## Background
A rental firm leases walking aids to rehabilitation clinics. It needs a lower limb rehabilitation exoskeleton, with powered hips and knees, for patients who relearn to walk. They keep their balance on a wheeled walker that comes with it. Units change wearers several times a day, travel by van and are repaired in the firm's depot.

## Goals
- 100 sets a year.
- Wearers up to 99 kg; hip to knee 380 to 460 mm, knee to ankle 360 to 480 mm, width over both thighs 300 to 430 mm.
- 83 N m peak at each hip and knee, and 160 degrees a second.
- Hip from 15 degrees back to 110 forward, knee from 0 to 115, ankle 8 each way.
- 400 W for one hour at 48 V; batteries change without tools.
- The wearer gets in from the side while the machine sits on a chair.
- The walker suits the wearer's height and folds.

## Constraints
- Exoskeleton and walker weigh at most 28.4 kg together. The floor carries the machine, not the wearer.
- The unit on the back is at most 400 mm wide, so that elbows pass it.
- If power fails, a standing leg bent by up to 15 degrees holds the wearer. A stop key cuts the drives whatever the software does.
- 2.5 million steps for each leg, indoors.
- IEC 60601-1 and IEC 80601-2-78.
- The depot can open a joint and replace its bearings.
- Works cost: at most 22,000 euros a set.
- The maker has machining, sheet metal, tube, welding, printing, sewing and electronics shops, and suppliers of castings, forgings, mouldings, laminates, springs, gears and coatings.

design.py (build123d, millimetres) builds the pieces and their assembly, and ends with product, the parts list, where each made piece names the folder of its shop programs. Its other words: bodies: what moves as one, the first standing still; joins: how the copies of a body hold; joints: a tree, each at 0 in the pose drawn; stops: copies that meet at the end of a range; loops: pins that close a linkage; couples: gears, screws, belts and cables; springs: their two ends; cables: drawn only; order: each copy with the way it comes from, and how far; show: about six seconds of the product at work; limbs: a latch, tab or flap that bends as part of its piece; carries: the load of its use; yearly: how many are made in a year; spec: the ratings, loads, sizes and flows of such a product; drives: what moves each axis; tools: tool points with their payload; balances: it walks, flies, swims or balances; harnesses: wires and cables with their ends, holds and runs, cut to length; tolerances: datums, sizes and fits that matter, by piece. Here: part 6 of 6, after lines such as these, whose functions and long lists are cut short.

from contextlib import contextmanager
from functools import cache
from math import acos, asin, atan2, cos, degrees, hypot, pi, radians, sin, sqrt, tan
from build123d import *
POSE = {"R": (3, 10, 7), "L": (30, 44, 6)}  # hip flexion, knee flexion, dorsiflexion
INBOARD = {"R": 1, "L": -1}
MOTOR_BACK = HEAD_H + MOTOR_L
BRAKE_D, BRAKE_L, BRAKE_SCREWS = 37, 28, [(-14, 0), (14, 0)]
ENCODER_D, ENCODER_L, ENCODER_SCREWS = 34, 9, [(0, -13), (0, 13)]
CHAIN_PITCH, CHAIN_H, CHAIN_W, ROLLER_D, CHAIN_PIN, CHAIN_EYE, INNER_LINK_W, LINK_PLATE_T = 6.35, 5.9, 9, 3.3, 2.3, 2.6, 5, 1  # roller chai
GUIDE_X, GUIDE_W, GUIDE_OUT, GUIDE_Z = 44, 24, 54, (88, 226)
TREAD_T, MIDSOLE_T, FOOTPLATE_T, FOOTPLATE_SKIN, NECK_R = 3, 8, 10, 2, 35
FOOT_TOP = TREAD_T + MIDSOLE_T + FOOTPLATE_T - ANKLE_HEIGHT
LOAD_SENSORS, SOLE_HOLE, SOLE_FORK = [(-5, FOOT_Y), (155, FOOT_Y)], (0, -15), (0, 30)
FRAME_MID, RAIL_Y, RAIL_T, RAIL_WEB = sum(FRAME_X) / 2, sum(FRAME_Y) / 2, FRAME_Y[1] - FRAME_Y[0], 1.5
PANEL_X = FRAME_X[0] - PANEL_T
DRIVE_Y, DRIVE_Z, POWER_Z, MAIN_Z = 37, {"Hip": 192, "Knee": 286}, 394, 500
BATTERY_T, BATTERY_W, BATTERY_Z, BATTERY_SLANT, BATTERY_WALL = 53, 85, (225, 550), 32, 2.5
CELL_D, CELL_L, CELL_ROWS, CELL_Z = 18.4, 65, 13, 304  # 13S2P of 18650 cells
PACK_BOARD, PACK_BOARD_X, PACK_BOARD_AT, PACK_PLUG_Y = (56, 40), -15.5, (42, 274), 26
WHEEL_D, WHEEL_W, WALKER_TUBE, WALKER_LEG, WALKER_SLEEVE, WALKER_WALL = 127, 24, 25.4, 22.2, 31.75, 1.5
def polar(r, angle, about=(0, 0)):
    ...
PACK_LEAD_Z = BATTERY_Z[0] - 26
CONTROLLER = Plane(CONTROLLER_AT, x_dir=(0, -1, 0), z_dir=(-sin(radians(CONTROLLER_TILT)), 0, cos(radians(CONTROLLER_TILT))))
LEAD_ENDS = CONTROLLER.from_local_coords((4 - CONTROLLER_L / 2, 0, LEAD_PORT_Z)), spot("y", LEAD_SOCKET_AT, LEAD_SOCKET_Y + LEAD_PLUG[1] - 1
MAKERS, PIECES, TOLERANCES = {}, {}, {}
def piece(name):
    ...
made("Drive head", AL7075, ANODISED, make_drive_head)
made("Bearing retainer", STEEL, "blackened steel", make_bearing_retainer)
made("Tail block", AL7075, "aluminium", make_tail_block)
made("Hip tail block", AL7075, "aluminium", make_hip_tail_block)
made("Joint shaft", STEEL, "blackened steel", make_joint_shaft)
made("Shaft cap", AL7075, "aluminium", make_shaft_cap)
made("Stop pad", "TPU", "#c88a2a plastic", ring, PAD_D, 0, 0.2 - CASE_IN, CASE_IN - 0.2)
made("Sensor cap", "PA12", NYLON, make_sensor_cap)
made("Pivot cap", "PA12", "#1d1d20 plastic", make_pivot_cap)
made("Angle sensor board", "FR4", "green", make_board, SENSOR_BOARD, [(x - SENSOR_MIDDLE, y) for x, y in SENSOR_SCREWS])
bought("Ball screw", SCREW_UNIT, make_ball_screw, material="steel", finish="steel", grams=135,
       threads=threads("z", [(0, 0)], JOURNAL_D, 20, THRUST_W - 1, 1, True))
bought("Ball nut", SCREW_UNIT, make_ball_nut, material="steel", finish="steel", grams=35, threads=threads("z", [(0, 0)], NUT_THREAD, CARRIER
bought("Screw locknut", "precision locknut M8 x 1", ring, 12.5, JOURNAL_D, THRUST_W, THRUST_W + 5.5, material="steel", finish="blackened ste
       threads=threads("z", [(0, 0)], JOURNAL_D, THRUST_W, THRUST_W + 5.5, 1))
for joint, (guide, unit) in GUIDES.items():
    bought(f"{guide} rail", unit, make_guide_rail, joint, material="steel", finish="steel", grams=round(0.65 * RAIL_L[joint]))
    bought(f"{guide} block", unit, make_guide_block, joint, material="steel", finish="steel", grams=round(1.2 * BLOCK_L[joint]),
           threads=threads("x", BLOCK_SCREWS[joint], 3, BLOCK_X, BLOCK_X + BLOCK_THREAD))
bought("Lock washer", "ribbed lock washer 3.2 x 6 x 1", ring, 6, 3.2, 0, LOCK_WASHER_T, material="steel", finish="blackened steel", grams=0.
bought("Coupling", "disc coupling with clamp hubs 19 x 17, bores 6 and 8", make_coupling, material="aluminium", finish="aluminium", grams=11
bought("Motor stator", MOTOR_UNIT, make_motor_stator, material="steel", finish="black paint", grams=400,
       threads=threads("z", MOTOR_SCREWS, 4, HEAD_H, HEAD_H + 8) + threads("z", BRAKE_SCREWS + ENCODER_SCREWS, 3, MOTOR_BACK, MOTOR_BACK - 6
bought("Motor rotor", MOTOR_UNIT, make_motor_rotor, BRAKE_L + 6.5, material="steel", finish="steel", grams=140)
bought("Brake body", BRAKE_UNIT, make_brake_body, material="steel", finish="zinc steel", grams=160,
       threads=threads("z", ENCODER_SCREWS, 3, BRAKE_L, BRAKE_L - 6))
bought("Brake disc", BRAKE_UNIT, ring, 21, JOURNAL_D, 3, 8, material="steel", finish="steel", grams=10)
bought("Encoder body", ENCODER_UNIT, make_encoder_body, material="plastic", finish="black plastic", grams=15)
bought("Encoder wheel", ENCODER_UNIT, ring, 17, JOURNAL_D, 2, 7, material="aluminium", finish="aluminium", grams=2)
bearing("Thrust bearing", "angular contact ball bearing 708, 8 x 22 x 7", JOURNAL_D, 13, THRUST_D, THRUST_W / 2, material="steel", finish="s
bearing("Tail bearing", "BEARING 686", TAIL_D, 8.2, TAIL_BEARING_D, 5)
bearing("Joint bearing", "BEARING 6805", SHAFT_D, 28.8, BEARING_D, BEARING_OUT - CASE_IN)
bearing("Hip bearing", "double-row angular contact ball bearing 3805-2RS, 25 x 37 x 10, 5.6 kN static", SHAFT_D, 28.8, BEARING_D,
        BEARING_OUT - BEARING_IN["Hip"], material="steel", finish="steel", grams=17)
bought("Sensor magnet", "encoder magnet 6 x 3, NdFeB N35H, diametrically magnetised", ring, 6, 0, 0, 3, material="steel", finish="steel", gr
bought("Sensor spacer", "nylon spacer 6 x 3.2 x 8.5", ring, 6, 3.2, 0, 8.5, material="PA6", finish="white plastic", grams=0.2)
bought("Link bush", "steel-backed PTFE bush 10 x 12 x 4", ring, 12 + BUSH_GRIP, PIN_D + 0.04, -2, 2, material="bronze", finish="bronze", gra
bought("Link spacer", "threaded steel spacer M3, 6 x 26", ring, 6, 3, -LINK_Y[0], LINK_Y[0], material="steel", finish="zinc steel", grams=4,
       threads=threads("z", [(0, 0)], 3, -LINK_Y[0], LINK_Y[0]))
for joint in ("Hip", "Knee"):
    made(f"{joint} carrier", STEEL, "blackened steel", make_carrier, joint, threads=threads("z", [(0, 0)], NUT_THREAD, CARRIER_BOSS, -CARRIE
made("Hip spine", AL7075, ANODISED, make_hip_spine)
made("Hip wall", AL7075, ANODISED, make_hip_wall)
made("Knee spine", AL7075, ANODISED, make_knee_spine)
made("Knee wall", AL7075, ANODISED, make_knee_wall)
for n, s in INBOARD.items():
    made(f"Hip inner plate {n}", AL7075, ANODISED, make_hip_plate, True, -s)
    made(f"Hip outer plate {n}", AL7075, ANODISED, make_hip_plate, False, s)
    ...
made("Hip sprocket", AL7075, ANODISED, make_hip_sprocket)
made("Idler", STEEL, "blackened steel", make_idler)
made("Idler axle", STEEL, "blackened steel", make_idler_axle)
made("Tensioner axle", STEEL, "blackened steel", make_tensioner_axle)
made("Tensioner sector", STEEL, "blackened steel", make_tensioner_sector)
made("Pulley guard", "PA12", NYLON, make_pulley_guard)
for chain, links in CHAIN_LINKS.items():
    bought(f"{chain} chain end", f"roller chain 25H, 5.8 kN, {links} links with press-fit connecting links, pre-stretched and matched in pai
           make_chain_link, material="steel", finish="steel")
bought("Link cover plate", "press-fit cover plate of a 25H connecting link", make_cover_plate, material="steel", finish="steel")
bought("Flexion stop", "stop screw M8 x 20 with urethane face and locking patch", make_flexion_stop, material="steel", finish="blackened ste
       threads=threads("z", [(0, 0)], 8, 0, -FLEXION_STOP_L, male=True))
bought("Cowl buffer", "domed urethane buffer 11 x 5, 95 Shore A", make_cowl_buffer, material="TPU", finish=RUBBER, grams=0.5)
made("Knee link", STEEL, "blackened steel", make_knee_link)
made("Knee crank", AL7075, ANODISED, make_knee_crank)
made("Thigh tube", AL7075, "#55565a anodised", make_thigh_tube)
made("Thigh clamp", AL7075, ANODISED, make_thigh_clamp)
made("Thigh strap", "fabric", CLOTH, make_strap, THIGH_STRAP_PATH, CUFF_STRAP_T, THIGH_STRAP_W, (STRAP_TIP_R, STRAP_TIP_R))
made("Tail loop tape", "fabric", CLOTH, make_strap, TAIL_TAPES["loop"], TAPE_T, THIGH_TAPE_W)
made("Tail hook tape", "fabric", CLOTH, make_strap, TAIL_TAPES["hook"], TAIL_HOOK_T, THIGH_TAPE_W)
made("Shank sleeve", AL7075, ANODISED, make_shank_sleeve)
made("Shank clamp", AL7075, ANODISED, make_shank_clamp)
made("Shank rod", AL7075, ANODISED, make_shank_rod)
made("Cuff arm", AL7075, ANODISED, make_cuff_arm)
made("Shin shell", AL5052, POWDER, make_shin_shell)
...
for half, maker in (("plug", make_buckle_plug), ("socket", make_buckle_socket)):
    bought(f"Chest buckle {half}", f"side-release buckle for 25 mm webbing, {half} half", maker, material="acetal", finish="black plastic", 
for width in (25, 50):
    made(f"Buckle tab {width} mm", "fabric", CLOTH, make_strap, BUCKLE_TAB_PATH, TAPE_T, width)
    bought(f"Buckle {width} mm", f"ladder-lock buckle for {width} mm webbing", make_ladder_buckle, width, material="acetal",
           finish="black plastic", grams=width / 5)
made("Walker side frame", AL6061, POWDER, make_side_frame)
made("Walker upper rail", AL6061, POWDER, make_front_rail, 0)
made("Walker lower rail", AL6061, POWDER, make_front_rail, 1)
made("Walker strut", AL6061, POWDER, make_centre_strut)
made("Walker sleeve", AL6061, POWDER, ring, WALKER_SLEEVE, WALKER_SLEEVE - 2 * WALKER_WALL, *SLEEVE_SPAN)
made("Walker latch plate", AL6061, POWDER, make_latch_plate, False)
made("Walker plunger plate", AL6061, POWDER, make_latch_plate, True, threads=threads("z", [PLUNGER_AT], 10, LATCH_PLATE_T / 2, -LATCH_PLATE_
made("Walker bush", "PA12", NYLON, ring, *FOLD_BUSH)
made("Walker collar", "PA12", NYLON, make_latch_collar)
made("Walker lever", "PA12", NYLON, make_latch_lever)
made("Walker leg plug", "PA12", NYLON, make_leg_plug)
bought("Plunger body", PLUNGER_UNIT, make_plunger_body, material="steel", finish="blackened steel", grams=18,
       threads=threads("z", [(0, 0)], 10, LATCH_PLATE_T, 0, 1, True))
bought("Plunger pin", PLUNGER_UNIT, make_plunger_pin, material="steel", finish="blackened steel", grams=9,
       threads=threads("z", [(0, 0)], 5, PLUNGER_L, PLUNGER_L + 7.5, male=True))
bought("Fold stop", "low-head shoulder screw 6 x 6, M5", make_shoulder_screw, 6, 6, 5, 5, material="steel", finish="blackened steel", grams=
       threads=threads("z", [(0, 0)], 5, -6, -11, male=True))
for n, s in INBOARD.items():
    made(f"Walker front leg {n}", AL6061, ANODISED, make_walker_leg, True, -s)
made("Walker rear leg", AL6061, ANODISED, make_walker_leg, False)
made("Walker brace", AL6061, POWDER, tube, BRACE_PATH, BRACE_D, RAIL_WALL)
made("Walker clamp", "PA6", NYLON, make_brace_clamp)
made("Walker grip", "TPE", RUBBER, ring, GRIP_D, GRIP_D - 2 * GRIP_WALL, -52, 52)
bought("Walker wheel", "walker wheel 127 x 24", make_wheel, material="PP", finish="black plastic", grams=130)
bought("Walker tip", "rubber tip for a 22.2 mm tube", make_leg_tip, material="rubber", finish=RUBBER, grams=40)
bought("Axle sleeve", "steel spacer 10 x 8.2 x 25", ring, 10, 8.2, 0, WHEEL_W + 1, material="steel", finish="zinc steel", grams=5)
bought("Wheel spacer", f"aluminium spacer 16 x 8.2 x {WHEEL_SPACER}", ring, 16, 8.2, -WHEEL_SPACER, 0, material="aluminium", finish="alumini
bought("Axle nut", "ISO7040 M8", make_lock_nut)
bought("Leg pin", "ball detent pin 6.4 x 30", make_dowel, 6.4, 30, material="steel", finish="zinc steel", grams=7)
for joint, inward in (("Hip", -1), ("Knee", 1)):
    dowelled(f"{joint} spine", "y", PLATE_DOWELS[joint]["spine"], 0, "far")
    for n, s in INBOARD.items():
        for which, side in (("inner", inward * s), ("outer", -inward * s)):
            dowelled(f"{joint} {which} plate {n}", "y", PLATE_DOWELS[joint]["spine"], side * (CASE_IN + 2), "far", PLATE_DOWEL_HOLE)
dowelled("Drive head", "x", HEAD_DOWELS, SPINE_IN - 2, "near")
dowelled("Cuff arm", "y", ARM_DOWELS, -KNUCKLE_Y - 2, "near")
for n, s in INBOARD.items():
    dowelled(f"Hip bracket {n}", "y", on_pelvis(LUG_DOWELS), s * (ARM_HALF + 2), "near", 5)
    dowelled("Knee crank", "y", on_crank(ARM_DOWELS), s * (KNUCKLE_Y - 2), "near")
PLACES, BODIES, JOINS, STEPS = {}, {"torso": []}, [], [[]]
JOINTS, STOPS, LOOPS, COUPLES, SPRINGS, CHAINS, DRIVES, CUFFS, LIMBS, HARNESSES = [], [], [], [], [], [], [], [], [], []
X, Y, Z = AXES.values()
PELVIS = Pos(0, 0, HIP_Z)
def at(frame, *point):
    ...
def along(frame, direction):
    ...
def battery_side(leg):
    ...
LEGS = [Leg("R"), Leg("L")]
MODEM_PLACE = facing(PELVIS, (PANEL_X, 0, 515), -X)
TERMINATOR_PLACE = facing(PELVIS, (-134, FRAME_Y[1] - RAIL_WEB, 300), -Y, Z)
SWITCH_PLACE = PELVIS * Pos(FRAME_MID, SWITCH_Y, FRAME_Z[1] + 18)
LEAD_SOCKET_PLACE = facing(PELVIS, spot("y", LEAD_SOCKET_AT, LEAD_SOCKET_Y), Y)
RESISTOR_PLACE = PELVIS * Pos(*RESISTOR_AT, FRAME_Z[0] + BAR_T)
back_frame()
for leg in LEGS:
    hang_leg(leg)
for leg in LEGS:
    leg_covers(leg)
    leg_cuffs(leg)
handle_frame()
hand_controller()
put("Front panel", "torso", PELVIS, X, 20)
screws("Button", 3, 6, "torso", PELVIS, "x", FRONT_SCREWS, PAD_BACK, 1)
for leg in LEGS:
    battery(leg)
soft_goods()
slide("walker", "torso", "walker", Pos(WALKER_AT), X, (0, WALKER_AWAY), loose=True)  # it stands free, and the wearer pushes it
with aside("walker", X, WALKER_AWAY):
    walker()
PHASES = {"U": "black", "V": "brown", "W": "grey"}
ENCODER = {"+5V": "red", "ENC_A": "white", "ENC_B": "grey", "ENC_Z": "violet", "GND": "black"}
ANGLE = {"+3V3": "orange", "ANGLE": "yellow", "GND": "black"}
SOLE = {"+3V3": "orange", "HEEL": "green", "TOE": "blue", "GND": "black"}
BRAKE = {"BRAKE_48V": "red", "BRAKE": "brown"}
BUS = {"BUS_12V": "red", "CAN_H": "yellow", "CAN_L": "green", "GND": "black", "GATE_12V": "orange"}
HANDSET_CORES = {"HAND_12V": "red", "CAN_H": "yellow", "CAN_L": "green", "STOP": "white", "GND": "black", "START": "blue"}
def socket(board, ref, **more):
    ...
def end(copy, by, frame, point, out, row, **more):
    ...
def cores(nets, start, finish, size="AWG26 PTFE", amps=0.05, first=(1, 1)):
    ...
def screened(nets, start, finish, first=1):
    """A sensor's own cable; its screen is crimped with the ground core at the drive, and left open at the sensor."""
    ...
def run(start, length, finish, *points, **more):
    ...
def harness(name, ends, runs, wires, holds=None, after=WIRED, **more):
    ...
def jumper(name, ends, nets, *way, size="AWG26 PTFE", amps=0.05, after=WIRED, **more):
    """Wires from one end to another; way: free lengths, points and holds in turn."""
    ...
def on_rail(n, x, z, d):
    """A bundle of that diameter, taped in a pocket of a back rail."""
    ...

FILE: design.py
def leg_harness(leg):
    s, copies, holds = leg.s, leg.copies, dict(leg.holds)
    ends, runs, wires, cables = {"amplifier": socket(copies["amplifier"], "J1")}, [], [], [screened(SOLE, "knee signals", "amplifier", 9)]

    def on(frame, *points):
        """Points on the side that has the sensor caps."""
        return [at(frame, x, -s * y, z) for x, y, z in points]

    for joint, to_encoder, to_sensor in (("Hip", 130, 65), ("Knee", 130, 80)):
        j, unit, outward = joint.lower(), leg.unit[joint], Vector(*polar(1, 180 + 25 * s))
        top = MOTOR_BACK + BRAKE_L + ENCODER_L / 2
        ends |= {f"{j} phases": socket(copies[f"{joint} drive"], "J2"),
                 f"{j} signals": socket(copies[f"{joint} drive"], "J3"),
                 f"{j} motor": end(copies[f"{joint} motor"], "MR30", unit, (-29.5, 0, MOTOR_BACK - 12), -Z, Y),
                 f"{j} encoder": end(copies[f"{joint} encoder"], "JST GH 5", unit, outward * (ENCODER_D / 2) + Z * top, outward, Z.cross(outward)),
                 f"{j} sensor": socket(copies[f"{joint} sensor"], "J1")}
        holds[f"{j} cowl"] = {"at": on(unit, (-16, 27.5, 22))[0], "along": along(unit, Vector(-0.3, 0.3 * s, 0.9))}
        runs += [run(f"{j} cowl", 70, f"{j} motor", *on(unit, (-26, 14, 48))),
                 run(f"{j} cowl", to_encoder, f"{j} encoder", *on(unit, (-21, 20, 60), (-26, 14, top - 15))),
                 run(f"{j} case", to_sensor, f"{j} sensor", *on(leg.case[joint], (50, 27, 47)), cover="sleeve")]
        wires += cores(PHASES, f"{j} phases", f"{j} motor", "AWG18 silicone", 4.5)
        cables += [screened(ENCODER, f"{j} signals", f"{j} encoder"), screened(ANGLE, f"{j} signals", f"{j} sensor", 6)]
        ends[f"{j} brake"] = end(copies[f"{joint} brake"], "JST PH 2", unit, (-BRAKE_D / 2, 0, MOTOR_BACK + 16), -X, Y)
        wires += cores(BRAKE, f"{j} signals", f"{j} brake", amps=0.13, first=(13, 1))
        runs.append(run(f"{j} cowl", 114, f"{j} brake", *on(unit, (-23, 17, 60), (-28, 11, 100))))
    holds["backpack"] = {"at": on(PELVIS, (-124, DRIVE_Y, 200))[0], "along": Z}
    hip, knee = leg.case["Hip"], leg.case["Knee"]
    thigh_loop = (GUIDE_X, 40, GUIDE_Z[1]), (GUIDE_X, 42, GUIDE_Z[0]), (68, 56, 34), (126, 62, 20), (164, 54, 68), (120, 38, 120)
    runs += [run("port", 41, "hip phases"), run("port", 40, "hip signals"), run("port", 80, "backpack"),
             run("backpack", 65, "knee phases", at(PELVIS, -124, -s * DRIVE_Y - 13, 228)),
             run("backpack", 65, "knee signals", at(PELVIS, -130, -s * DRIVE_Y + 11, 228)),
             run("port", 315, "hip case", *on(PELVIS, (-124, 48, 50), (-114, 98, 4), (-114, 158, 58)), cover="braid"),
             run("hip case", 125, "hip cowl", *on(hip, (36, 28, 80), (38, 28, 104), (39, 30, 139)), cover="braid"),
             run("hip case", 240, "yoke", *on(hip, (22, 43, 46), (-22, 44, 2)), cover="braid"),
             run("yoke", 570, "knee hood", *on(leg.knee, *thigh_loop), cover="braid"),
             run("knee hood", 60, "knee cowl", cover="braid"),
             run("knee hood", 150, "knee case", *on(knee, (60, 31, 198), (73, 29, 178), (78, 27, 125)), cover="sleeve"),
             run("knee case", 206, "shank", *on(knee, (32, 41, 40), (8, 41, -20)), cover="conduit 5"),
             run("shank", 390, "ankle", *on(leg.shank, (35, 30, -150), (70, 30, -215), (35, 28, -285)), cover="conduit 5"),
             run("ankle", 95, "amplifier", *on(leg.foot, (-15, 21, 0), (-14, 17, -24)), cover="sleeve")]
    harness(f"Leg {leg.n}", ends, runs, wires, holds, cables=cables)


def sole_harness(leg):
    level = FOOT_TOP - FOOTPLATE_T - MIDSOLE_T / 2
    fork = Vector(SOLE_FORK[0], leg.s * SOLE_FORK[1], level)
    ends, wires = {"bridges": socket(leg.copies["amplifier"], "J2", fitted_in_place=True)}, []
    for k, (cell, (x, y)) in enumerate(zip(("HEEL", "TOE"), LOAD_SENSORS)):
        out = (fork - Vector(x, leg.s * y, level)).normalized()
        ends[cell.lower()] = end(leg.copies["load sensors"][k], "lead", leg.foot, Vector(x, leg.s * y, level) + out * 16, out, Z.cross(out), pitch=1)
        wires += cores({"+3V3": "red", f"{cell}_P": "green", f"{cell}_N": "white", "GND": "black"}, "bridges", cell.lower(), "AWG28 PTFE", first=(1 + 4 * k, 1))
    holds = {"sole": {"at": at(leg.foot, fork - Y * leg.s * 18), "along": Y * leg.s},
             "arch": {"by": "glue", "on": f"Footplate {leg.n}-1", "at": at(leg.foot, fork - out * 70 + Z * (MIDSOLE_T / 2 - 1.2)),
                      "along": along(leg.foot, out)}}
    runs = [run("bridges", 70, "sole", at(leg.foot, SOLE_HOLE[0], leg.s * SOLE_HOLE[1], FOOT_TOP)), run("sole", 55, "heel"),
            run("sole", 90, "arch", at(leg.foot, fork - out * 6)), run("arch", 80, "toe")]
    harness(f"Sole {leg.n}", ends, runs, wires, holds, leg.copies["load sensors"][-1])


def battery_wiring(leg):
    n, y, copies, side = leg.n, -leg.s, leg.copies, battery_side(leg)
    board, heavy, done, keyed = copies["pack board"], {"size": "AWG16 silicone", "amps": 8}, copies["pack screws"][0], {"keyed": "coloured shrink sleeve"}
    jumper(f"Cells {n}", {"cell socket": socket(board, "J1", **keyed), "cells": end(copies["cells"], "lead", side, (8, 42, CELL_Z + 1), -Z, -Y, pitch=5)},
           {"GND": "black", "CELLS": "red"}, 45, at(side, 17, 32, CELL_Z - 18), after=done, **heavy)
    jumper(f"Thermistor {n}", {"thermistor socket": socket(board, "J3"), "thermistor": end(copies["cells"], "lead", side, (3.6, 54, CELL_Z),
                                                                                           -Z, Y, pitch=1.25)},
           {"THERMISTOR": "white", "GND": "black"}, 25, after=done)
    jumper(f"Pack outlet {n}", {"outlet": socket(board, "J2", **keyed), "plug": end(copies["plug"], "lead", side, (6, PACK_PLUG_Y, BATTERY_Z[0] + 10),
                                                                                    Z, -Y, pitch=5)},
           {"RETURN": "black", "PACK": "red"}, 40, after=done, **heavy)
    dock = end(copies["socket"], "lead", side, (0, PACK_PLUG_Y, BATTERY_Z[0] - 10), -Z, X, pitch=5)
    jumper(f"Pack feed {n}", {"inlet": socket("Power board-1", "J1" if n == "R" else "J2", **keyed), "dock": dock},
           {"GND": "black", f"PACK_{n}": "red"}, 145, on_rail(n, -132, 244, 5.8), 105, at(PELVIS, FRAME_MID, RAIL_Y * y, PACK_LEAD_Z), **heavy)
    for joint, k, way in (("Knee", 1 if n == "R" else 4, [42]),
                          ("Hip", 2 if n == "R" else 3, [150, at(PELVIS, -122, 12 * y, 320), at(PELVIS, -121, 34 * y, 262)])):
        jumper(f"{joint} supply {n}", {"motor bus": socket("Power board-1", f"J{k + 2}", **keyed), "inlet": socket(copies[f"{joint} drive"], "J1", **keyed)},
               {"GND": "black", f"DRIVE_{k}>VBUS": "red"}, *way, size="AWG18 silicone", amps=4.5)


def backpack_wiring():
    (right, left), main, power, bus = (leg.copies for leg in LEGS), "Main board-1", "Power board-1", {"amps": 0.5, "cover": "twisted"}

    def port(board, ref):
        return socket(board, ref, keyed="label")

    jumper("Bus from the main board", {"master": port(main, "J2"), "first drive": port(right["Knee drive"], "J5")}, BUS, 110,
           on_rail("R", -130, 410, 2.1), 135, **bus)
    for n, copies, ref in (("R", right, "J4"), ("L", left, "J5")):
        jumper(f"Bus {n}", {"knee bus": port(copies["Knee drive"], ref), "hip bus": port(copies["Hip drive"], ref)}, BUS, 115,
               at(PELVIS, -136, -INBOARD[n] * 60, 277), **bus)
    jumper("Bus across", {"right bus": port(right["Hip drive"], "J5"), "left bus": port(left["Hip drive"], "J4")}, BUS, 55, **bus)
    harness("Bus end", {"last drive": port(left["Knee drive"], "J4"), "terminator": end("Bus terminator-1", "lead", TERMINATOR_PLACE, (8, 0, 2),
                                                                                        X, Y, pitch=2.5)},
            [run("last drive", 85, "terminator", cover="twisted")], cores({"CAN_H": "yellow", "CAN_L": "green"}, "last drive", "terminator", first=(2, 1)))
    jumper("Logic supply", {"converter": socket(power, "J8"), "logic": socket(main, "J1")},
           {"LOGIC_12V": "red", "RUN": "green", "STOP": "white", "PACK_SENSE": "grey", "GND": "black", "START": "blue", "GATE_12V": "orange"}, 55, amps=0.8)
    jumper("Brake resistor", {"chopper": socket(power, "J9"), "resistor": end("Brake resistor-1", "lead", RESISTOR_PLACE, (0, 0, 15), Z, Y, pitch=4)},
           {"VBUS": "red", "CHOP": "blue"}, 125, on_rail("R", -132, 315, 4.6), 195, size="AWG18 silicone", amps=3)
    jumper("Main switch", {"switch socket": socket(power, "J7"), "switch": end("Main switch-1", "solder", SWITCH_PLACE, (0, 0, -24), -Z, Y, pitch=6)},
           {"TO_SWITCH": "red", "SWITCHED": "orange"}, 85, on_rail("R", -134, 472, 3.1), 120, at(PELVIS, -134, -48, 520), size="AWG22", amps=0.4)
    jumper("Modem", {"serial port": port(main, "J4"), "modem": end("Modem-1", "JST GH 4", MODEM_PLACE, (0, -MODEM[1] / 2, MODEM[2] / 2), -Y, X)},
           {"+5V": "red", "MODEM_TX": "yellow", "MODEM_RX": "green", "GND": "black"}, 80, at(PELVIS, -145, 0, 548), at(PELVIS, PANEL_X, 0, 556), amps=0.4)
    jumper("Lead at the backpack", {"controller port": socket(main, "J3"),
                                    "pack tail": end("Lead socket-1", "lead", LEAD_SOCKET_PLACE, (0, 0, -9), -Z, Y, pitch=0.9)},
           HANDSET_CORES, 105, at(PELVIS, -145, 30, 548), at(PELVIS, PANEL_X, 30, 557), after="@rear cover")
    tail = end("Coiled lead-1", "lead", PELVIS, LEAD_ENDS[0], -Y, CONTROLLER.y_dir, pitch=0.9)
    jumper("Lead at the controller", {"controller": socket("Controller board-1", "J1", fitted_in_place=True), "hand tail": tail},
           HANDSET_CORES, 45, after="@display board")


for leg in LEGS:
    leg_harness(leg)
    sole_harness(leg)
    battery_wiring(leg)
backpack_wiring()


# ================================================================ gait
# hip flexion, knee flexion and dorsiflexion at mid-stance, push-off, early swing, mid-swing, heel strike and loading
GAIT = [(3, 10, 7), (-9, 2, 10), (19, 30, 10), (38, 70, 8), (16, 5, 0), (11, 15, 4)]
WALKER_PUSH, STRIDES = 110, 2


def gait():
    """The walker is pushed ahead before each step, and the wearer catches up with it."""
    for k in range(1, STRIDES * len(GAIT) + 1):
        move = {"walker": WALKER_PUSH * (0, 0, 1)[k % 3]}
        for n, lag in (("R", 0), ("L", len(GAIT) // 2)):
            move |= {f"{joint} {n}": angle - drawn for joint, angle, drawn in zip(("hip", "knee", "ankle"), GAIT[(k + lag) % len(GAIT)], POSE[n])}
            move[f"walker wheel {n}"] = INBOARD[n] * round(degrees(2 * WALKER_PUSH / WHEEL_D)) * ((k + 1) // 3)
        yield {"move": move, "seconds": 0.5, "steady": True}


def copies(name):
    return [where * piece(name) for where in PLACES[name]]


if __name__ == "__main__":
    assembly = Compound(children=[
        *copies("Drive head"),  # Drive head
        *copies("Bearing retainer"),  # Bearing retainer
        *copies("Tail block"),  # Tail block
        *copies("Hip tail block"),  # Hip tail block
        *copies("Joint shaft"),  # Joint shaft
        *copies("Shaft cap"),  # Shaft cap
        *copies("Stop pad"),  # Stop pad
        *copies("Sensor cap"),  # Sensor cap
        *copies("Pivot cap"),  # Pivot cap
        *copies("Angle sensor board"),  # Angle sensor board
        *copies("Ball screw"),  # Ball screw
        *copies("Ball nut"),  # Ball nut
        *copies("Screw locknut"),  # Screw locknut
        *copies("Guide rail"),  # Guide rail
        *copies("Guide block"),  # Guide block
        *copies("Hip guide rail"),  # Hip guide rail
        *copies("Hip guide block"),  # Hip guide block
        *copies("Lock washer"),  # Lock washer
        *copies("Coupling"),  # Coupling
        *copies("Motor stator"),  # Motor stator
        *copies("Motor rotor"),  # Motor rotor
        *copies("Brake body"),  # Brake body
        *copies("Brake disc"),  # Brake disc
        *copies("Encoder body"),  # Encoder body
        *copies("Encoder wheel"),  # Encoder wheel
        *copies("Thrust bearing inner ring"),  # Thrust bearing inner ring
        *copies("Thrust bearing outer ring"),  # Thrust bearing outer ring
        *copies("Tail bearing inner ring"),  # Tail bearing inner ring
        *copies("Tail bearing outer ring"),  # Tail bearing outer ring
        *copies("Joint bearing inner ring"),  # Joint bearing inner ring
        *copies("Joint bearing outer ring"),  # Joint bearing outer ring
        *copies("Hip bearing inner ring"),  # Hip bearing inner ring
        *copies("Hip bearing outer ring"),  # Hip bearing outer ring
        *copies("Sensor magnet"),  # Sensor magnet
        *copies("Sensor spacer"),  # Sensor spacer
        *copies("Link bush"),  # Link bush
        *copies("Link spacer"),  # Link spacer
        *copies("Hip carrier"),  # Hip carrier
        *copies("Knee carrier"),  # Knee carrier
        *copies("Hip spine"),  # Hip spine
        *copies("Hip wall"),  # Hip wall
        *copies("Knee spine"),  # Knee spine
        *copies("Knee wall"),  # Knee wall
        *copies("Hip inner plate R"),  # Hip inner plate R
        *copies("Hip outer plate R"),  # Hip outer plate R
        *copies("Knee inner plate R"),  # Knee inner plate R
        *copies("Knee outer plate R"),  # Knee outer plate R
        *copies("Hip inner cowl R"),  # Hip inner cowl R
        *copies("Hip outer cowl R"),  # Hip outer cowl R
        *copies("Knee inner cowl R"),  # Knee inner cowl R
        *copies("Knee outer cowl R"),  # Knee outer cowl R
        *copies("Cable guide R"),  # Cable guide R
        *copies("Hip bracket R"),  # Hip bracket R
        *copies("Hip arm R"),  # Hip arm R
        *copies("Thigh yoke R"),  # Thigh yoke R
        *copies("Thigh support R"),  # Thigh support R
        *copies("Thigh pad R"),  # Thigh pad R
        *copies("Footplate R"),  # Footplate R
        *copies("Back rail R"),  # Back rail R
        *copies("Handle R"),  # Handle R
        *copies("Torso flap R"),  # Torso flap R
        *copies("Hip inner plate L"),  # Hip inner plate L
        *copies("Hip outer plate L"),  # Hip outer plate L
        *copies("Knee inner plate L"),  # Knee inner plate L
        *copies("Knee outer plate L"),  # Knee outer plate L
        *copies("Hip inner cowl L"),  # Hip inner cowl L
        *copies("Hip outer cowl L"),  # Hip outer cowl L
        *copies("Knee inner cowl L"),  # Knee inner cowl L
        *copies("Knee outer cowl L"),  # Knee outer cowl L
        *copies("Cable guide L"),  # Cable guide L
        *copies("Hip bracket L"),  # Hip bracket L
        *copies("Hip arm L"),  # Hip arm L
        *copies("Thigh yoke L"),  # Thigh yoke L
        *copies("Thigh support L"),  # Thigh support L
        *copies("Thigh pad L"),  # Thigh pad L
        *copies("Footplate L"),  # Footplate L
        *copies("Back rail L"),  # Back rail L
        *copies("Handle L"),  # Handle L
        *copies("Torso flap L"),  # Torso flap L
        *copies("Hip sprocket"),  # Hip sprocket
        *copies("Idler"),  # Idler
        *copies("Idler axle"),  # Idler axle
        *copies("Tensioner axle"),  # Tensioner axle
        *copies("Tensioner sector"),  # Tensioner sector
        *copies("Pulley guard"),  # Pulley guard
        *copies("Extension chain end"),  # Extension chain end
        *copies("Flexion chain end"),  # Flexion chain end
        *copies("Link cover plate"),  # Link cover plate
        *copies("Flexion stop"),  # Flexion stop
        *copies("Cowl buffer"),  # Cowl buffer
        *copies("Knee link"),  # Knee link
        *copies("Knee crank"),  # Knee crank
        *copies("Thigh tube"),  # Thigh tube
        *copies("Thigh clamp"),  # Thigh clamp
        *copies("Thigh strap"),  # Thigh strap
        *copies("Tail loop tape"),  # Tail loop tape
        *copies("Tail hook tape"),  # Tail hook tape
        *copies("Shank sleeve"),  # Shank sleeve
        *copies("Shank clamp"),  # Shank clamp
        *copies("Shank rod"),  # Shank rod
        *copies("Cuff arm"),  # Cuff arm
        *copies("Shin shell"),  # Shin shell
        *copies("Shin doubler"),  # Shin doubler
        *copies("Cuff seat"),  # Cuff seat
        *copies("Shin pad"),  # Shin pad
        *copies("Calf strap"),  # Calf strap
        *copies("Thigh loop tape"),  # Thigh loop tape
        *copies("Calf loop tape"),  # Calf loop tape
        *copies("Flap loop tape"),  # Flap loop tape
        *copies("Thigh hook tape"),  # Thigh hook tape
        *copies("Calf hook tape"),  # Calf hook tape
        *copies("Flap hook tape"),  # Flap hook tape
        *copies("T-nut"),  # T-nut
        *copies("Ankle body"),  # Ankle body
        *copies("Spring adjuster"),  # Spring adjuster
        *copies("Adjuster lock"),  # Adjuster lock
        *copies("Rear ankle spring"),  # Rear ankle spring
        *copies("Front ankle spring"),  # Front ankle spring
        *copies("Ankle pad"),  # Ankle pad
        *copies("Heel bracket"),  # Heel bracket
        *copies("Ankle cover"),  # Ankle cover
        *copies("Foot amplifier board"),  # Foot amplifier board
        *copies("Midsole"),  # Midsole
        *copies("Tread"),  # Tread
        *copies("Heel stop"),  # Heel stop
        *copies("Binding plate"),  # Binding plate
        *copies("Instep strap"),  # Instep strap
        *copies("Lower ladder strap"),  # Lower ladder strap
        *copies("Upper ladder strap"),  # Upper ladder strap
        *copies("Ratchet buckle"),  # Ratchet buckle
        *copies("Load sensor"),  # Load sensor
        *copies("Hinge bush"),  # Hinge bush
        *copies("Hinge screw"),  # Hinge screw
        *copies("Lock pin"),  # Lock pin
        *copies("Pelvic base"),  # Pelvic base
        *copies("Pelvic cover"),  # Pelvic cover
        *copies("Width slide"),  # Width slide
        *copies("Load washer"),  # Load washer
        *copies("Abduction bush"),  # Abduction bush
        *copies("Abduction screw"),  # Abduction screw
        *copies("Top bar"),  # Top bar
        *copies("Bottom bar"),  # Bottom bar
        *copies("Front panel"),  # Front panel
        *copies("Rear panel"),  # Rear panel
        *copies("Cooling panel"),  # Cooling panel
        *copies("Gap pad"),  # Gap pad
        *copies("Handle bar"),  # Handle bar
        *copies("Controller dock"),  # Controller dock
        *copies("Rear cover"),  # Rear cover
        *copies("Port cover"),  # Port cover
        *copies("Top cap"),  # Top cap
        *copies("Servo drive board"),  # Servo drive board
        *copies("Power board"),  # Power board
        *copies("Main board"),  # Main board
        *copies("Modem"),  # Modem
        *copies("Bus terminator"),  # Bus terminator
        *copies("Brake resistor"),  # Brake resistor
        *copies("Main switch"),  # Main switch
        *copies("Switch nut"),  # Switch nut
        *copies("Hanging eye"),  # Hanging eye
        *copies("Eye spacer"),  # Eye spacer
        *copies("Standoff"),  # Standoff
        *copies("Clinch nut"),  # Clinch nut
        *copies("Grommet"),  # Grommet
        *copies("Cable clip 10.5 mm"),  # Cable clip 10.5 mm
        *copies("Cable clip 8 mm"),  # Cable clip 8 mm
        *copies("Cable clip 7 mm"),  # Cable clip 7 mm
        *copies("Insert M5"),  # Insert M5
        *copies("Battery case"),  # Battery case
        *copies("Battery lid"),  # Battery lid
        *copies("Pack protection board"),  # Pack protection board
        *copies("Battery guide"),  # Battery guide
        *copies("Battery foot"),  # Battery foot
        *copies("Battery latch"),  # Battery latch
        *copies("Cell pack"),  # Cell pack
        *copies("Pack plug"),  # Pack plug
        *copies("Pack socket"),  # Pack socket
        *copies("Controller top"),  # Controller top
        *copies("Controller bottom"),  # Controller bottom
        *copies("Controller board"),  # Controller board
        *copies("Key mat"),  # Key mat
        *copies("Enter key"),  # Enter key
        *copies("Arrow key"),  # Arrow key
        *copies("Side key"),  # Side key
        *copies("Back key"),  # Back key
        *copies("Stop key"),  # Stop key
        *copies("Display"),  # Display
        *copies("Dock magnet"),  # Dock magnet
        *copies("Bend relief"),  # Bend relief
        *copies("Coiled lead"),  # Coiled lead
        *copies("Lead plug"),  # Lead plug
        *copies("Lead socket"),  # Lead socket
        *copies("Lead socket nut"),  # Lead socket nut
        *copies("Back foam"),  # Back foam
        *copies("Anchor tab"),  # Anchor tab
        *copies("Anchor bar"),  # Anchor bar
        *copies("Back cloth"),  # Back cloth
        *copies("Back cushion"),  # Back cushion
        *copies("Lumbar cushion"),  # Lumbar cushion
        *copies("Lower pad"),  # Lower pad
        *copies("Pull loop"),  # Pull loop
        *copies("Shoulder strap"),  # Shoulder strap
        *copies("Strap piping"),  # Strap piping
        *copies("Shoulder webbing"),  # Shoulder webbing
        *copies("Load lifter"),  # Load lifter
        *copies("Lifter webbing"),  # Lifter webbing
        *copies("Strap keeper"),  # Strap keeper
        *copies("D-ring"),  # D-ring
        *copies("Ring tab"),  # Ring tab
        *copies("Chest strap"),  # Chest strap
        *copies("Chest tab"),  # Chest tab
        *copies("Flap webbing"),  # Flap webbing
        *copies("Chest buckle plug"),  # Chest buckle plug
        *copies("Chest buckle socket"),  # Chest buckle socket
        *copies("Buckle tab 25 mm"),  # Buckle tab 25 mm
        *copies("Buckle 25 mm"),  # Buckle 25 mm
        *copies("Buckle tab 50 mm"),  # Buckle tab 50 mm
        *copies("Buckle 50 mm"),  # Buckle 50 mm
        *copies("Walker side frame"),  # Walker side frame
        *copies("Walker upper rail"),  # Walker upper rail
        *copies("Walker lower rail"),  # Walker lower rail
        *copies("Walker strut"),  # Walker strut
        *copies("Walker sleeve"),  # Walker sleeve
        *copies("Walker latch plate"),  # Walker latch plate
        *copies("Walker plunger plate"),  # Walker plunger plate
        *copies("Walker bush"),  # Walker bush
        *copies("Walker collar"),  # Walker collar
        *copies("Walker lever"),  # Walker lever
        *copies("Walker leg plug"),  # Walker leg plug
        *copies("Plunger body"),  # Plunger body
        *copies("Plunger pin"),  # Plunger pin
        *copies("Fold stop"),  # Fold stop
        *copies("Walker front leg R"),  # Walker front leg R
        *copies("Walker front leg L"),  # Walker front leg L
        *copies("Walker rear leg"),  # Walker rear leg
        *copies("Walker brace"),  # Walker brace
        *copies("Walker clamp"),  # Walker clamp
        *copies("Walker grip"),  # Walker grip
        *copies("Walker wheel"),  # Walker wheel
        *copies("Walker tip"),  # Walker tip
        *copies("Axle sleeve"),  # Axle sleeve
        *copies("Wheel spacer"),  # Wheel spacer
        *copies("Axle nut"),  # Axle nut
        *copies("Leg pin"),  # Leg pin
        *copies("Countersunk screw M5x20"),  # Countersunk screw M5x20
        *copies("Cap screw M8x30"),  # Cap screw M8x30
        *copies("Button screw M4x8"),  # Button screw M4x8
        *copies("Countersunk screw M4x16"),  # Countersunk screw M4x16
        *copies("Button screw M3x8"),  # Button screw M3x8
        *copies("Button screw M3x6"),  # Button screw M3x6
        *copies("Cap screw M4x12"),  # Cap screw M4x12
        *copies("Cap screw M3x8"),  # Cap screw M3x8
        *copies("Countersunk screw M4x12"),  # Countersunk screw M4x12
        *copies("Cap screw M4x25"),  # Cap screw M4x25
        *copies("Dowel 4x10"),  # Dowel 4x10
        *copies("Countersunk screw M5x14"),  # Countersunk screw M5x14
        *copies("Countersunk screw M3x6"),  # Countersunk screw M3x6
        *copies("Button screw M3x10"),  # Button screw M3x10
        *copies("Button screw M5x8"),  # Button screw M5x8
        *copies("Countersunk screw M5x45"),  # Countersunk screw M5x45
        *copies("Button screw M3x14"),  # Button screw M3x14
        *copies("Dowel 5x16"),  # Dowel 5x16
        *copies("Cap screw M6x25"),  # Cap screw M6x25
        *copies("Cap screw M8x35"),  # Cap screw M8x35
        *copies("Dowel 6x32"),  # Dowel 6x32
        *copies("Cap screw M3x10"),  # Cap screw M3x10
        *copies("Cap screw M3x25"),  # Cap screw M3x25
        *copies("Countersunk screw M3x12"),  # Countersunk screw M3x12
        *copies("Dowel 10x35"),  # Dowel 10x35
        *copies("Countersunk screw M5x10"),  # Countersunk screw M5x10
        *copies("Cap screw M5x16"),  # Cap screw M5x16
        *copies("Cap screw M5x8"),  # Cap screw M5x8
        *copies("Button screw M4x6"),  # Button screw M4x6
        *copies("Button screw M4x10"),  # Button screw M4x10
        *copies("Dowel 6x28"),  # Dowel 6x28
        *copies("Cap screw M5x18"),  # Cap screw M5x18
        *copies("Cap screw M5x10"),  # Cap screw M5x10
        *copies("Button screw M3x12"),  # Button screw M3x12
        *copies("Tapping screw 2.9x9.5"),  # Tapping screw 2.9x9.5
        *copies("Button screw M5x16"),  # Button screw M5x16
        *copies("Button screw M6x25"),  # Button screw M6x25
        *copies("Button screw M3x20"),  # Button screw M3x20
        *copies("Countersunk screw M5x30"),  # Countersunk screw M5x30
        *copies("Cap screw M5x12"),  # Cap screw M5x12
        *copies("Tapping screw 4.2x16"),  # Tapping screw 4.2x16
        *copies("Cap screw M8x70"),  # Cap screw M8x70
    ])

product = {
    "name": "Gait-training exoskeleton with walker",
    "yearly": 100,
    "pieces": PIECES,
    "bodies": BODIES,
    "joins": JOINS,
    "joints": JOINTS,
    "stops": STOPS,
    "loops": LOOPS,
    "couples": COUPLES,
    "springs": SPRINGS,
    "limbs": LIMBS,
    "tolerances": TOLERANCES,
    # 48 V, 30 A peak: two packs in parallel, each through its BMS, its protection board, a 15 A fuse and an ideal diode ("Pack feed").
    # 48 V motor bus: behind precharge and a 40 A relay; an 8 A fuse for each servo drive ("Hip supply", "Knee supply").
    # Regenerated energy: a chopper that lives on the motor bus holds it at 58 V, with up to 490 W ("Brake resistor").
    # If the chopper stays on for 0.9 s (380 J) or the resistor is open, a comparator drops the bus relay; the resistor's thermal fuse backs it up.
    # 12 V: the power board's converter, behind the main switch; fuses of 1 A ("Logic supply"), 0.75 A (drives, "Bus") and 0.25 A (coiled lead).
    # 5 V: a 2 A step-down converter on the main board for modem and computer, and a regulator on each drive for its encoder. 3.3 V: regulators on each board.
    # Each motor (4.5 A, 10 A peak), its encoder and the joint's angle sensor: that joint's servo drive, through "Leg R" or "Leg L".
    # Each motor's brake (48 V, 0.13 A, fused at 0.5 A): the same drive, through the same harness.
    # Heel and toe load cells ("Sole", foot amplifier): the knee's drive, through the same harness.
    # STOP carries 12 V through the normally closed stop key to a relay that holds itself, and that only the enter key (START) pulls in.
    # The key, a broken core or the main switch drops it. That opens the motor bus, and apart from this takes GATE_12V (0.5 A, "Bus") from all gate
    # drivers and brakes, whatever the software does; after a stop computer and sensors stay alive. There is no fan.
    "cables": [{"d": 2 * LINK_PLATE_T, "finish": "blackened steel", "through": points} for points in CHAINS],
    "harnesses": HARNESSES,
    "drives": DRIVES,
    "tools": CUFFS,  # the cuffs, with the weight of the wearer's limbs as their payload
    "balances": True,  # the wearer keeps the balance, on the walker; empty, it is seated or hung by its eye
    "carries": [{"on": ["Footplate R-1"], "newtons": 970}],  # a wearer of 99 kg on one foot
    "order": STEPS[0],
    "show": list(gait()),
    "spec": {"grams": 28400, "volts": 48, "watts": 400, "run_hours": 1,
             "loads": [{"joint": drive["joint"], "newton_metres": 83} for drive in DRIVES]},
}
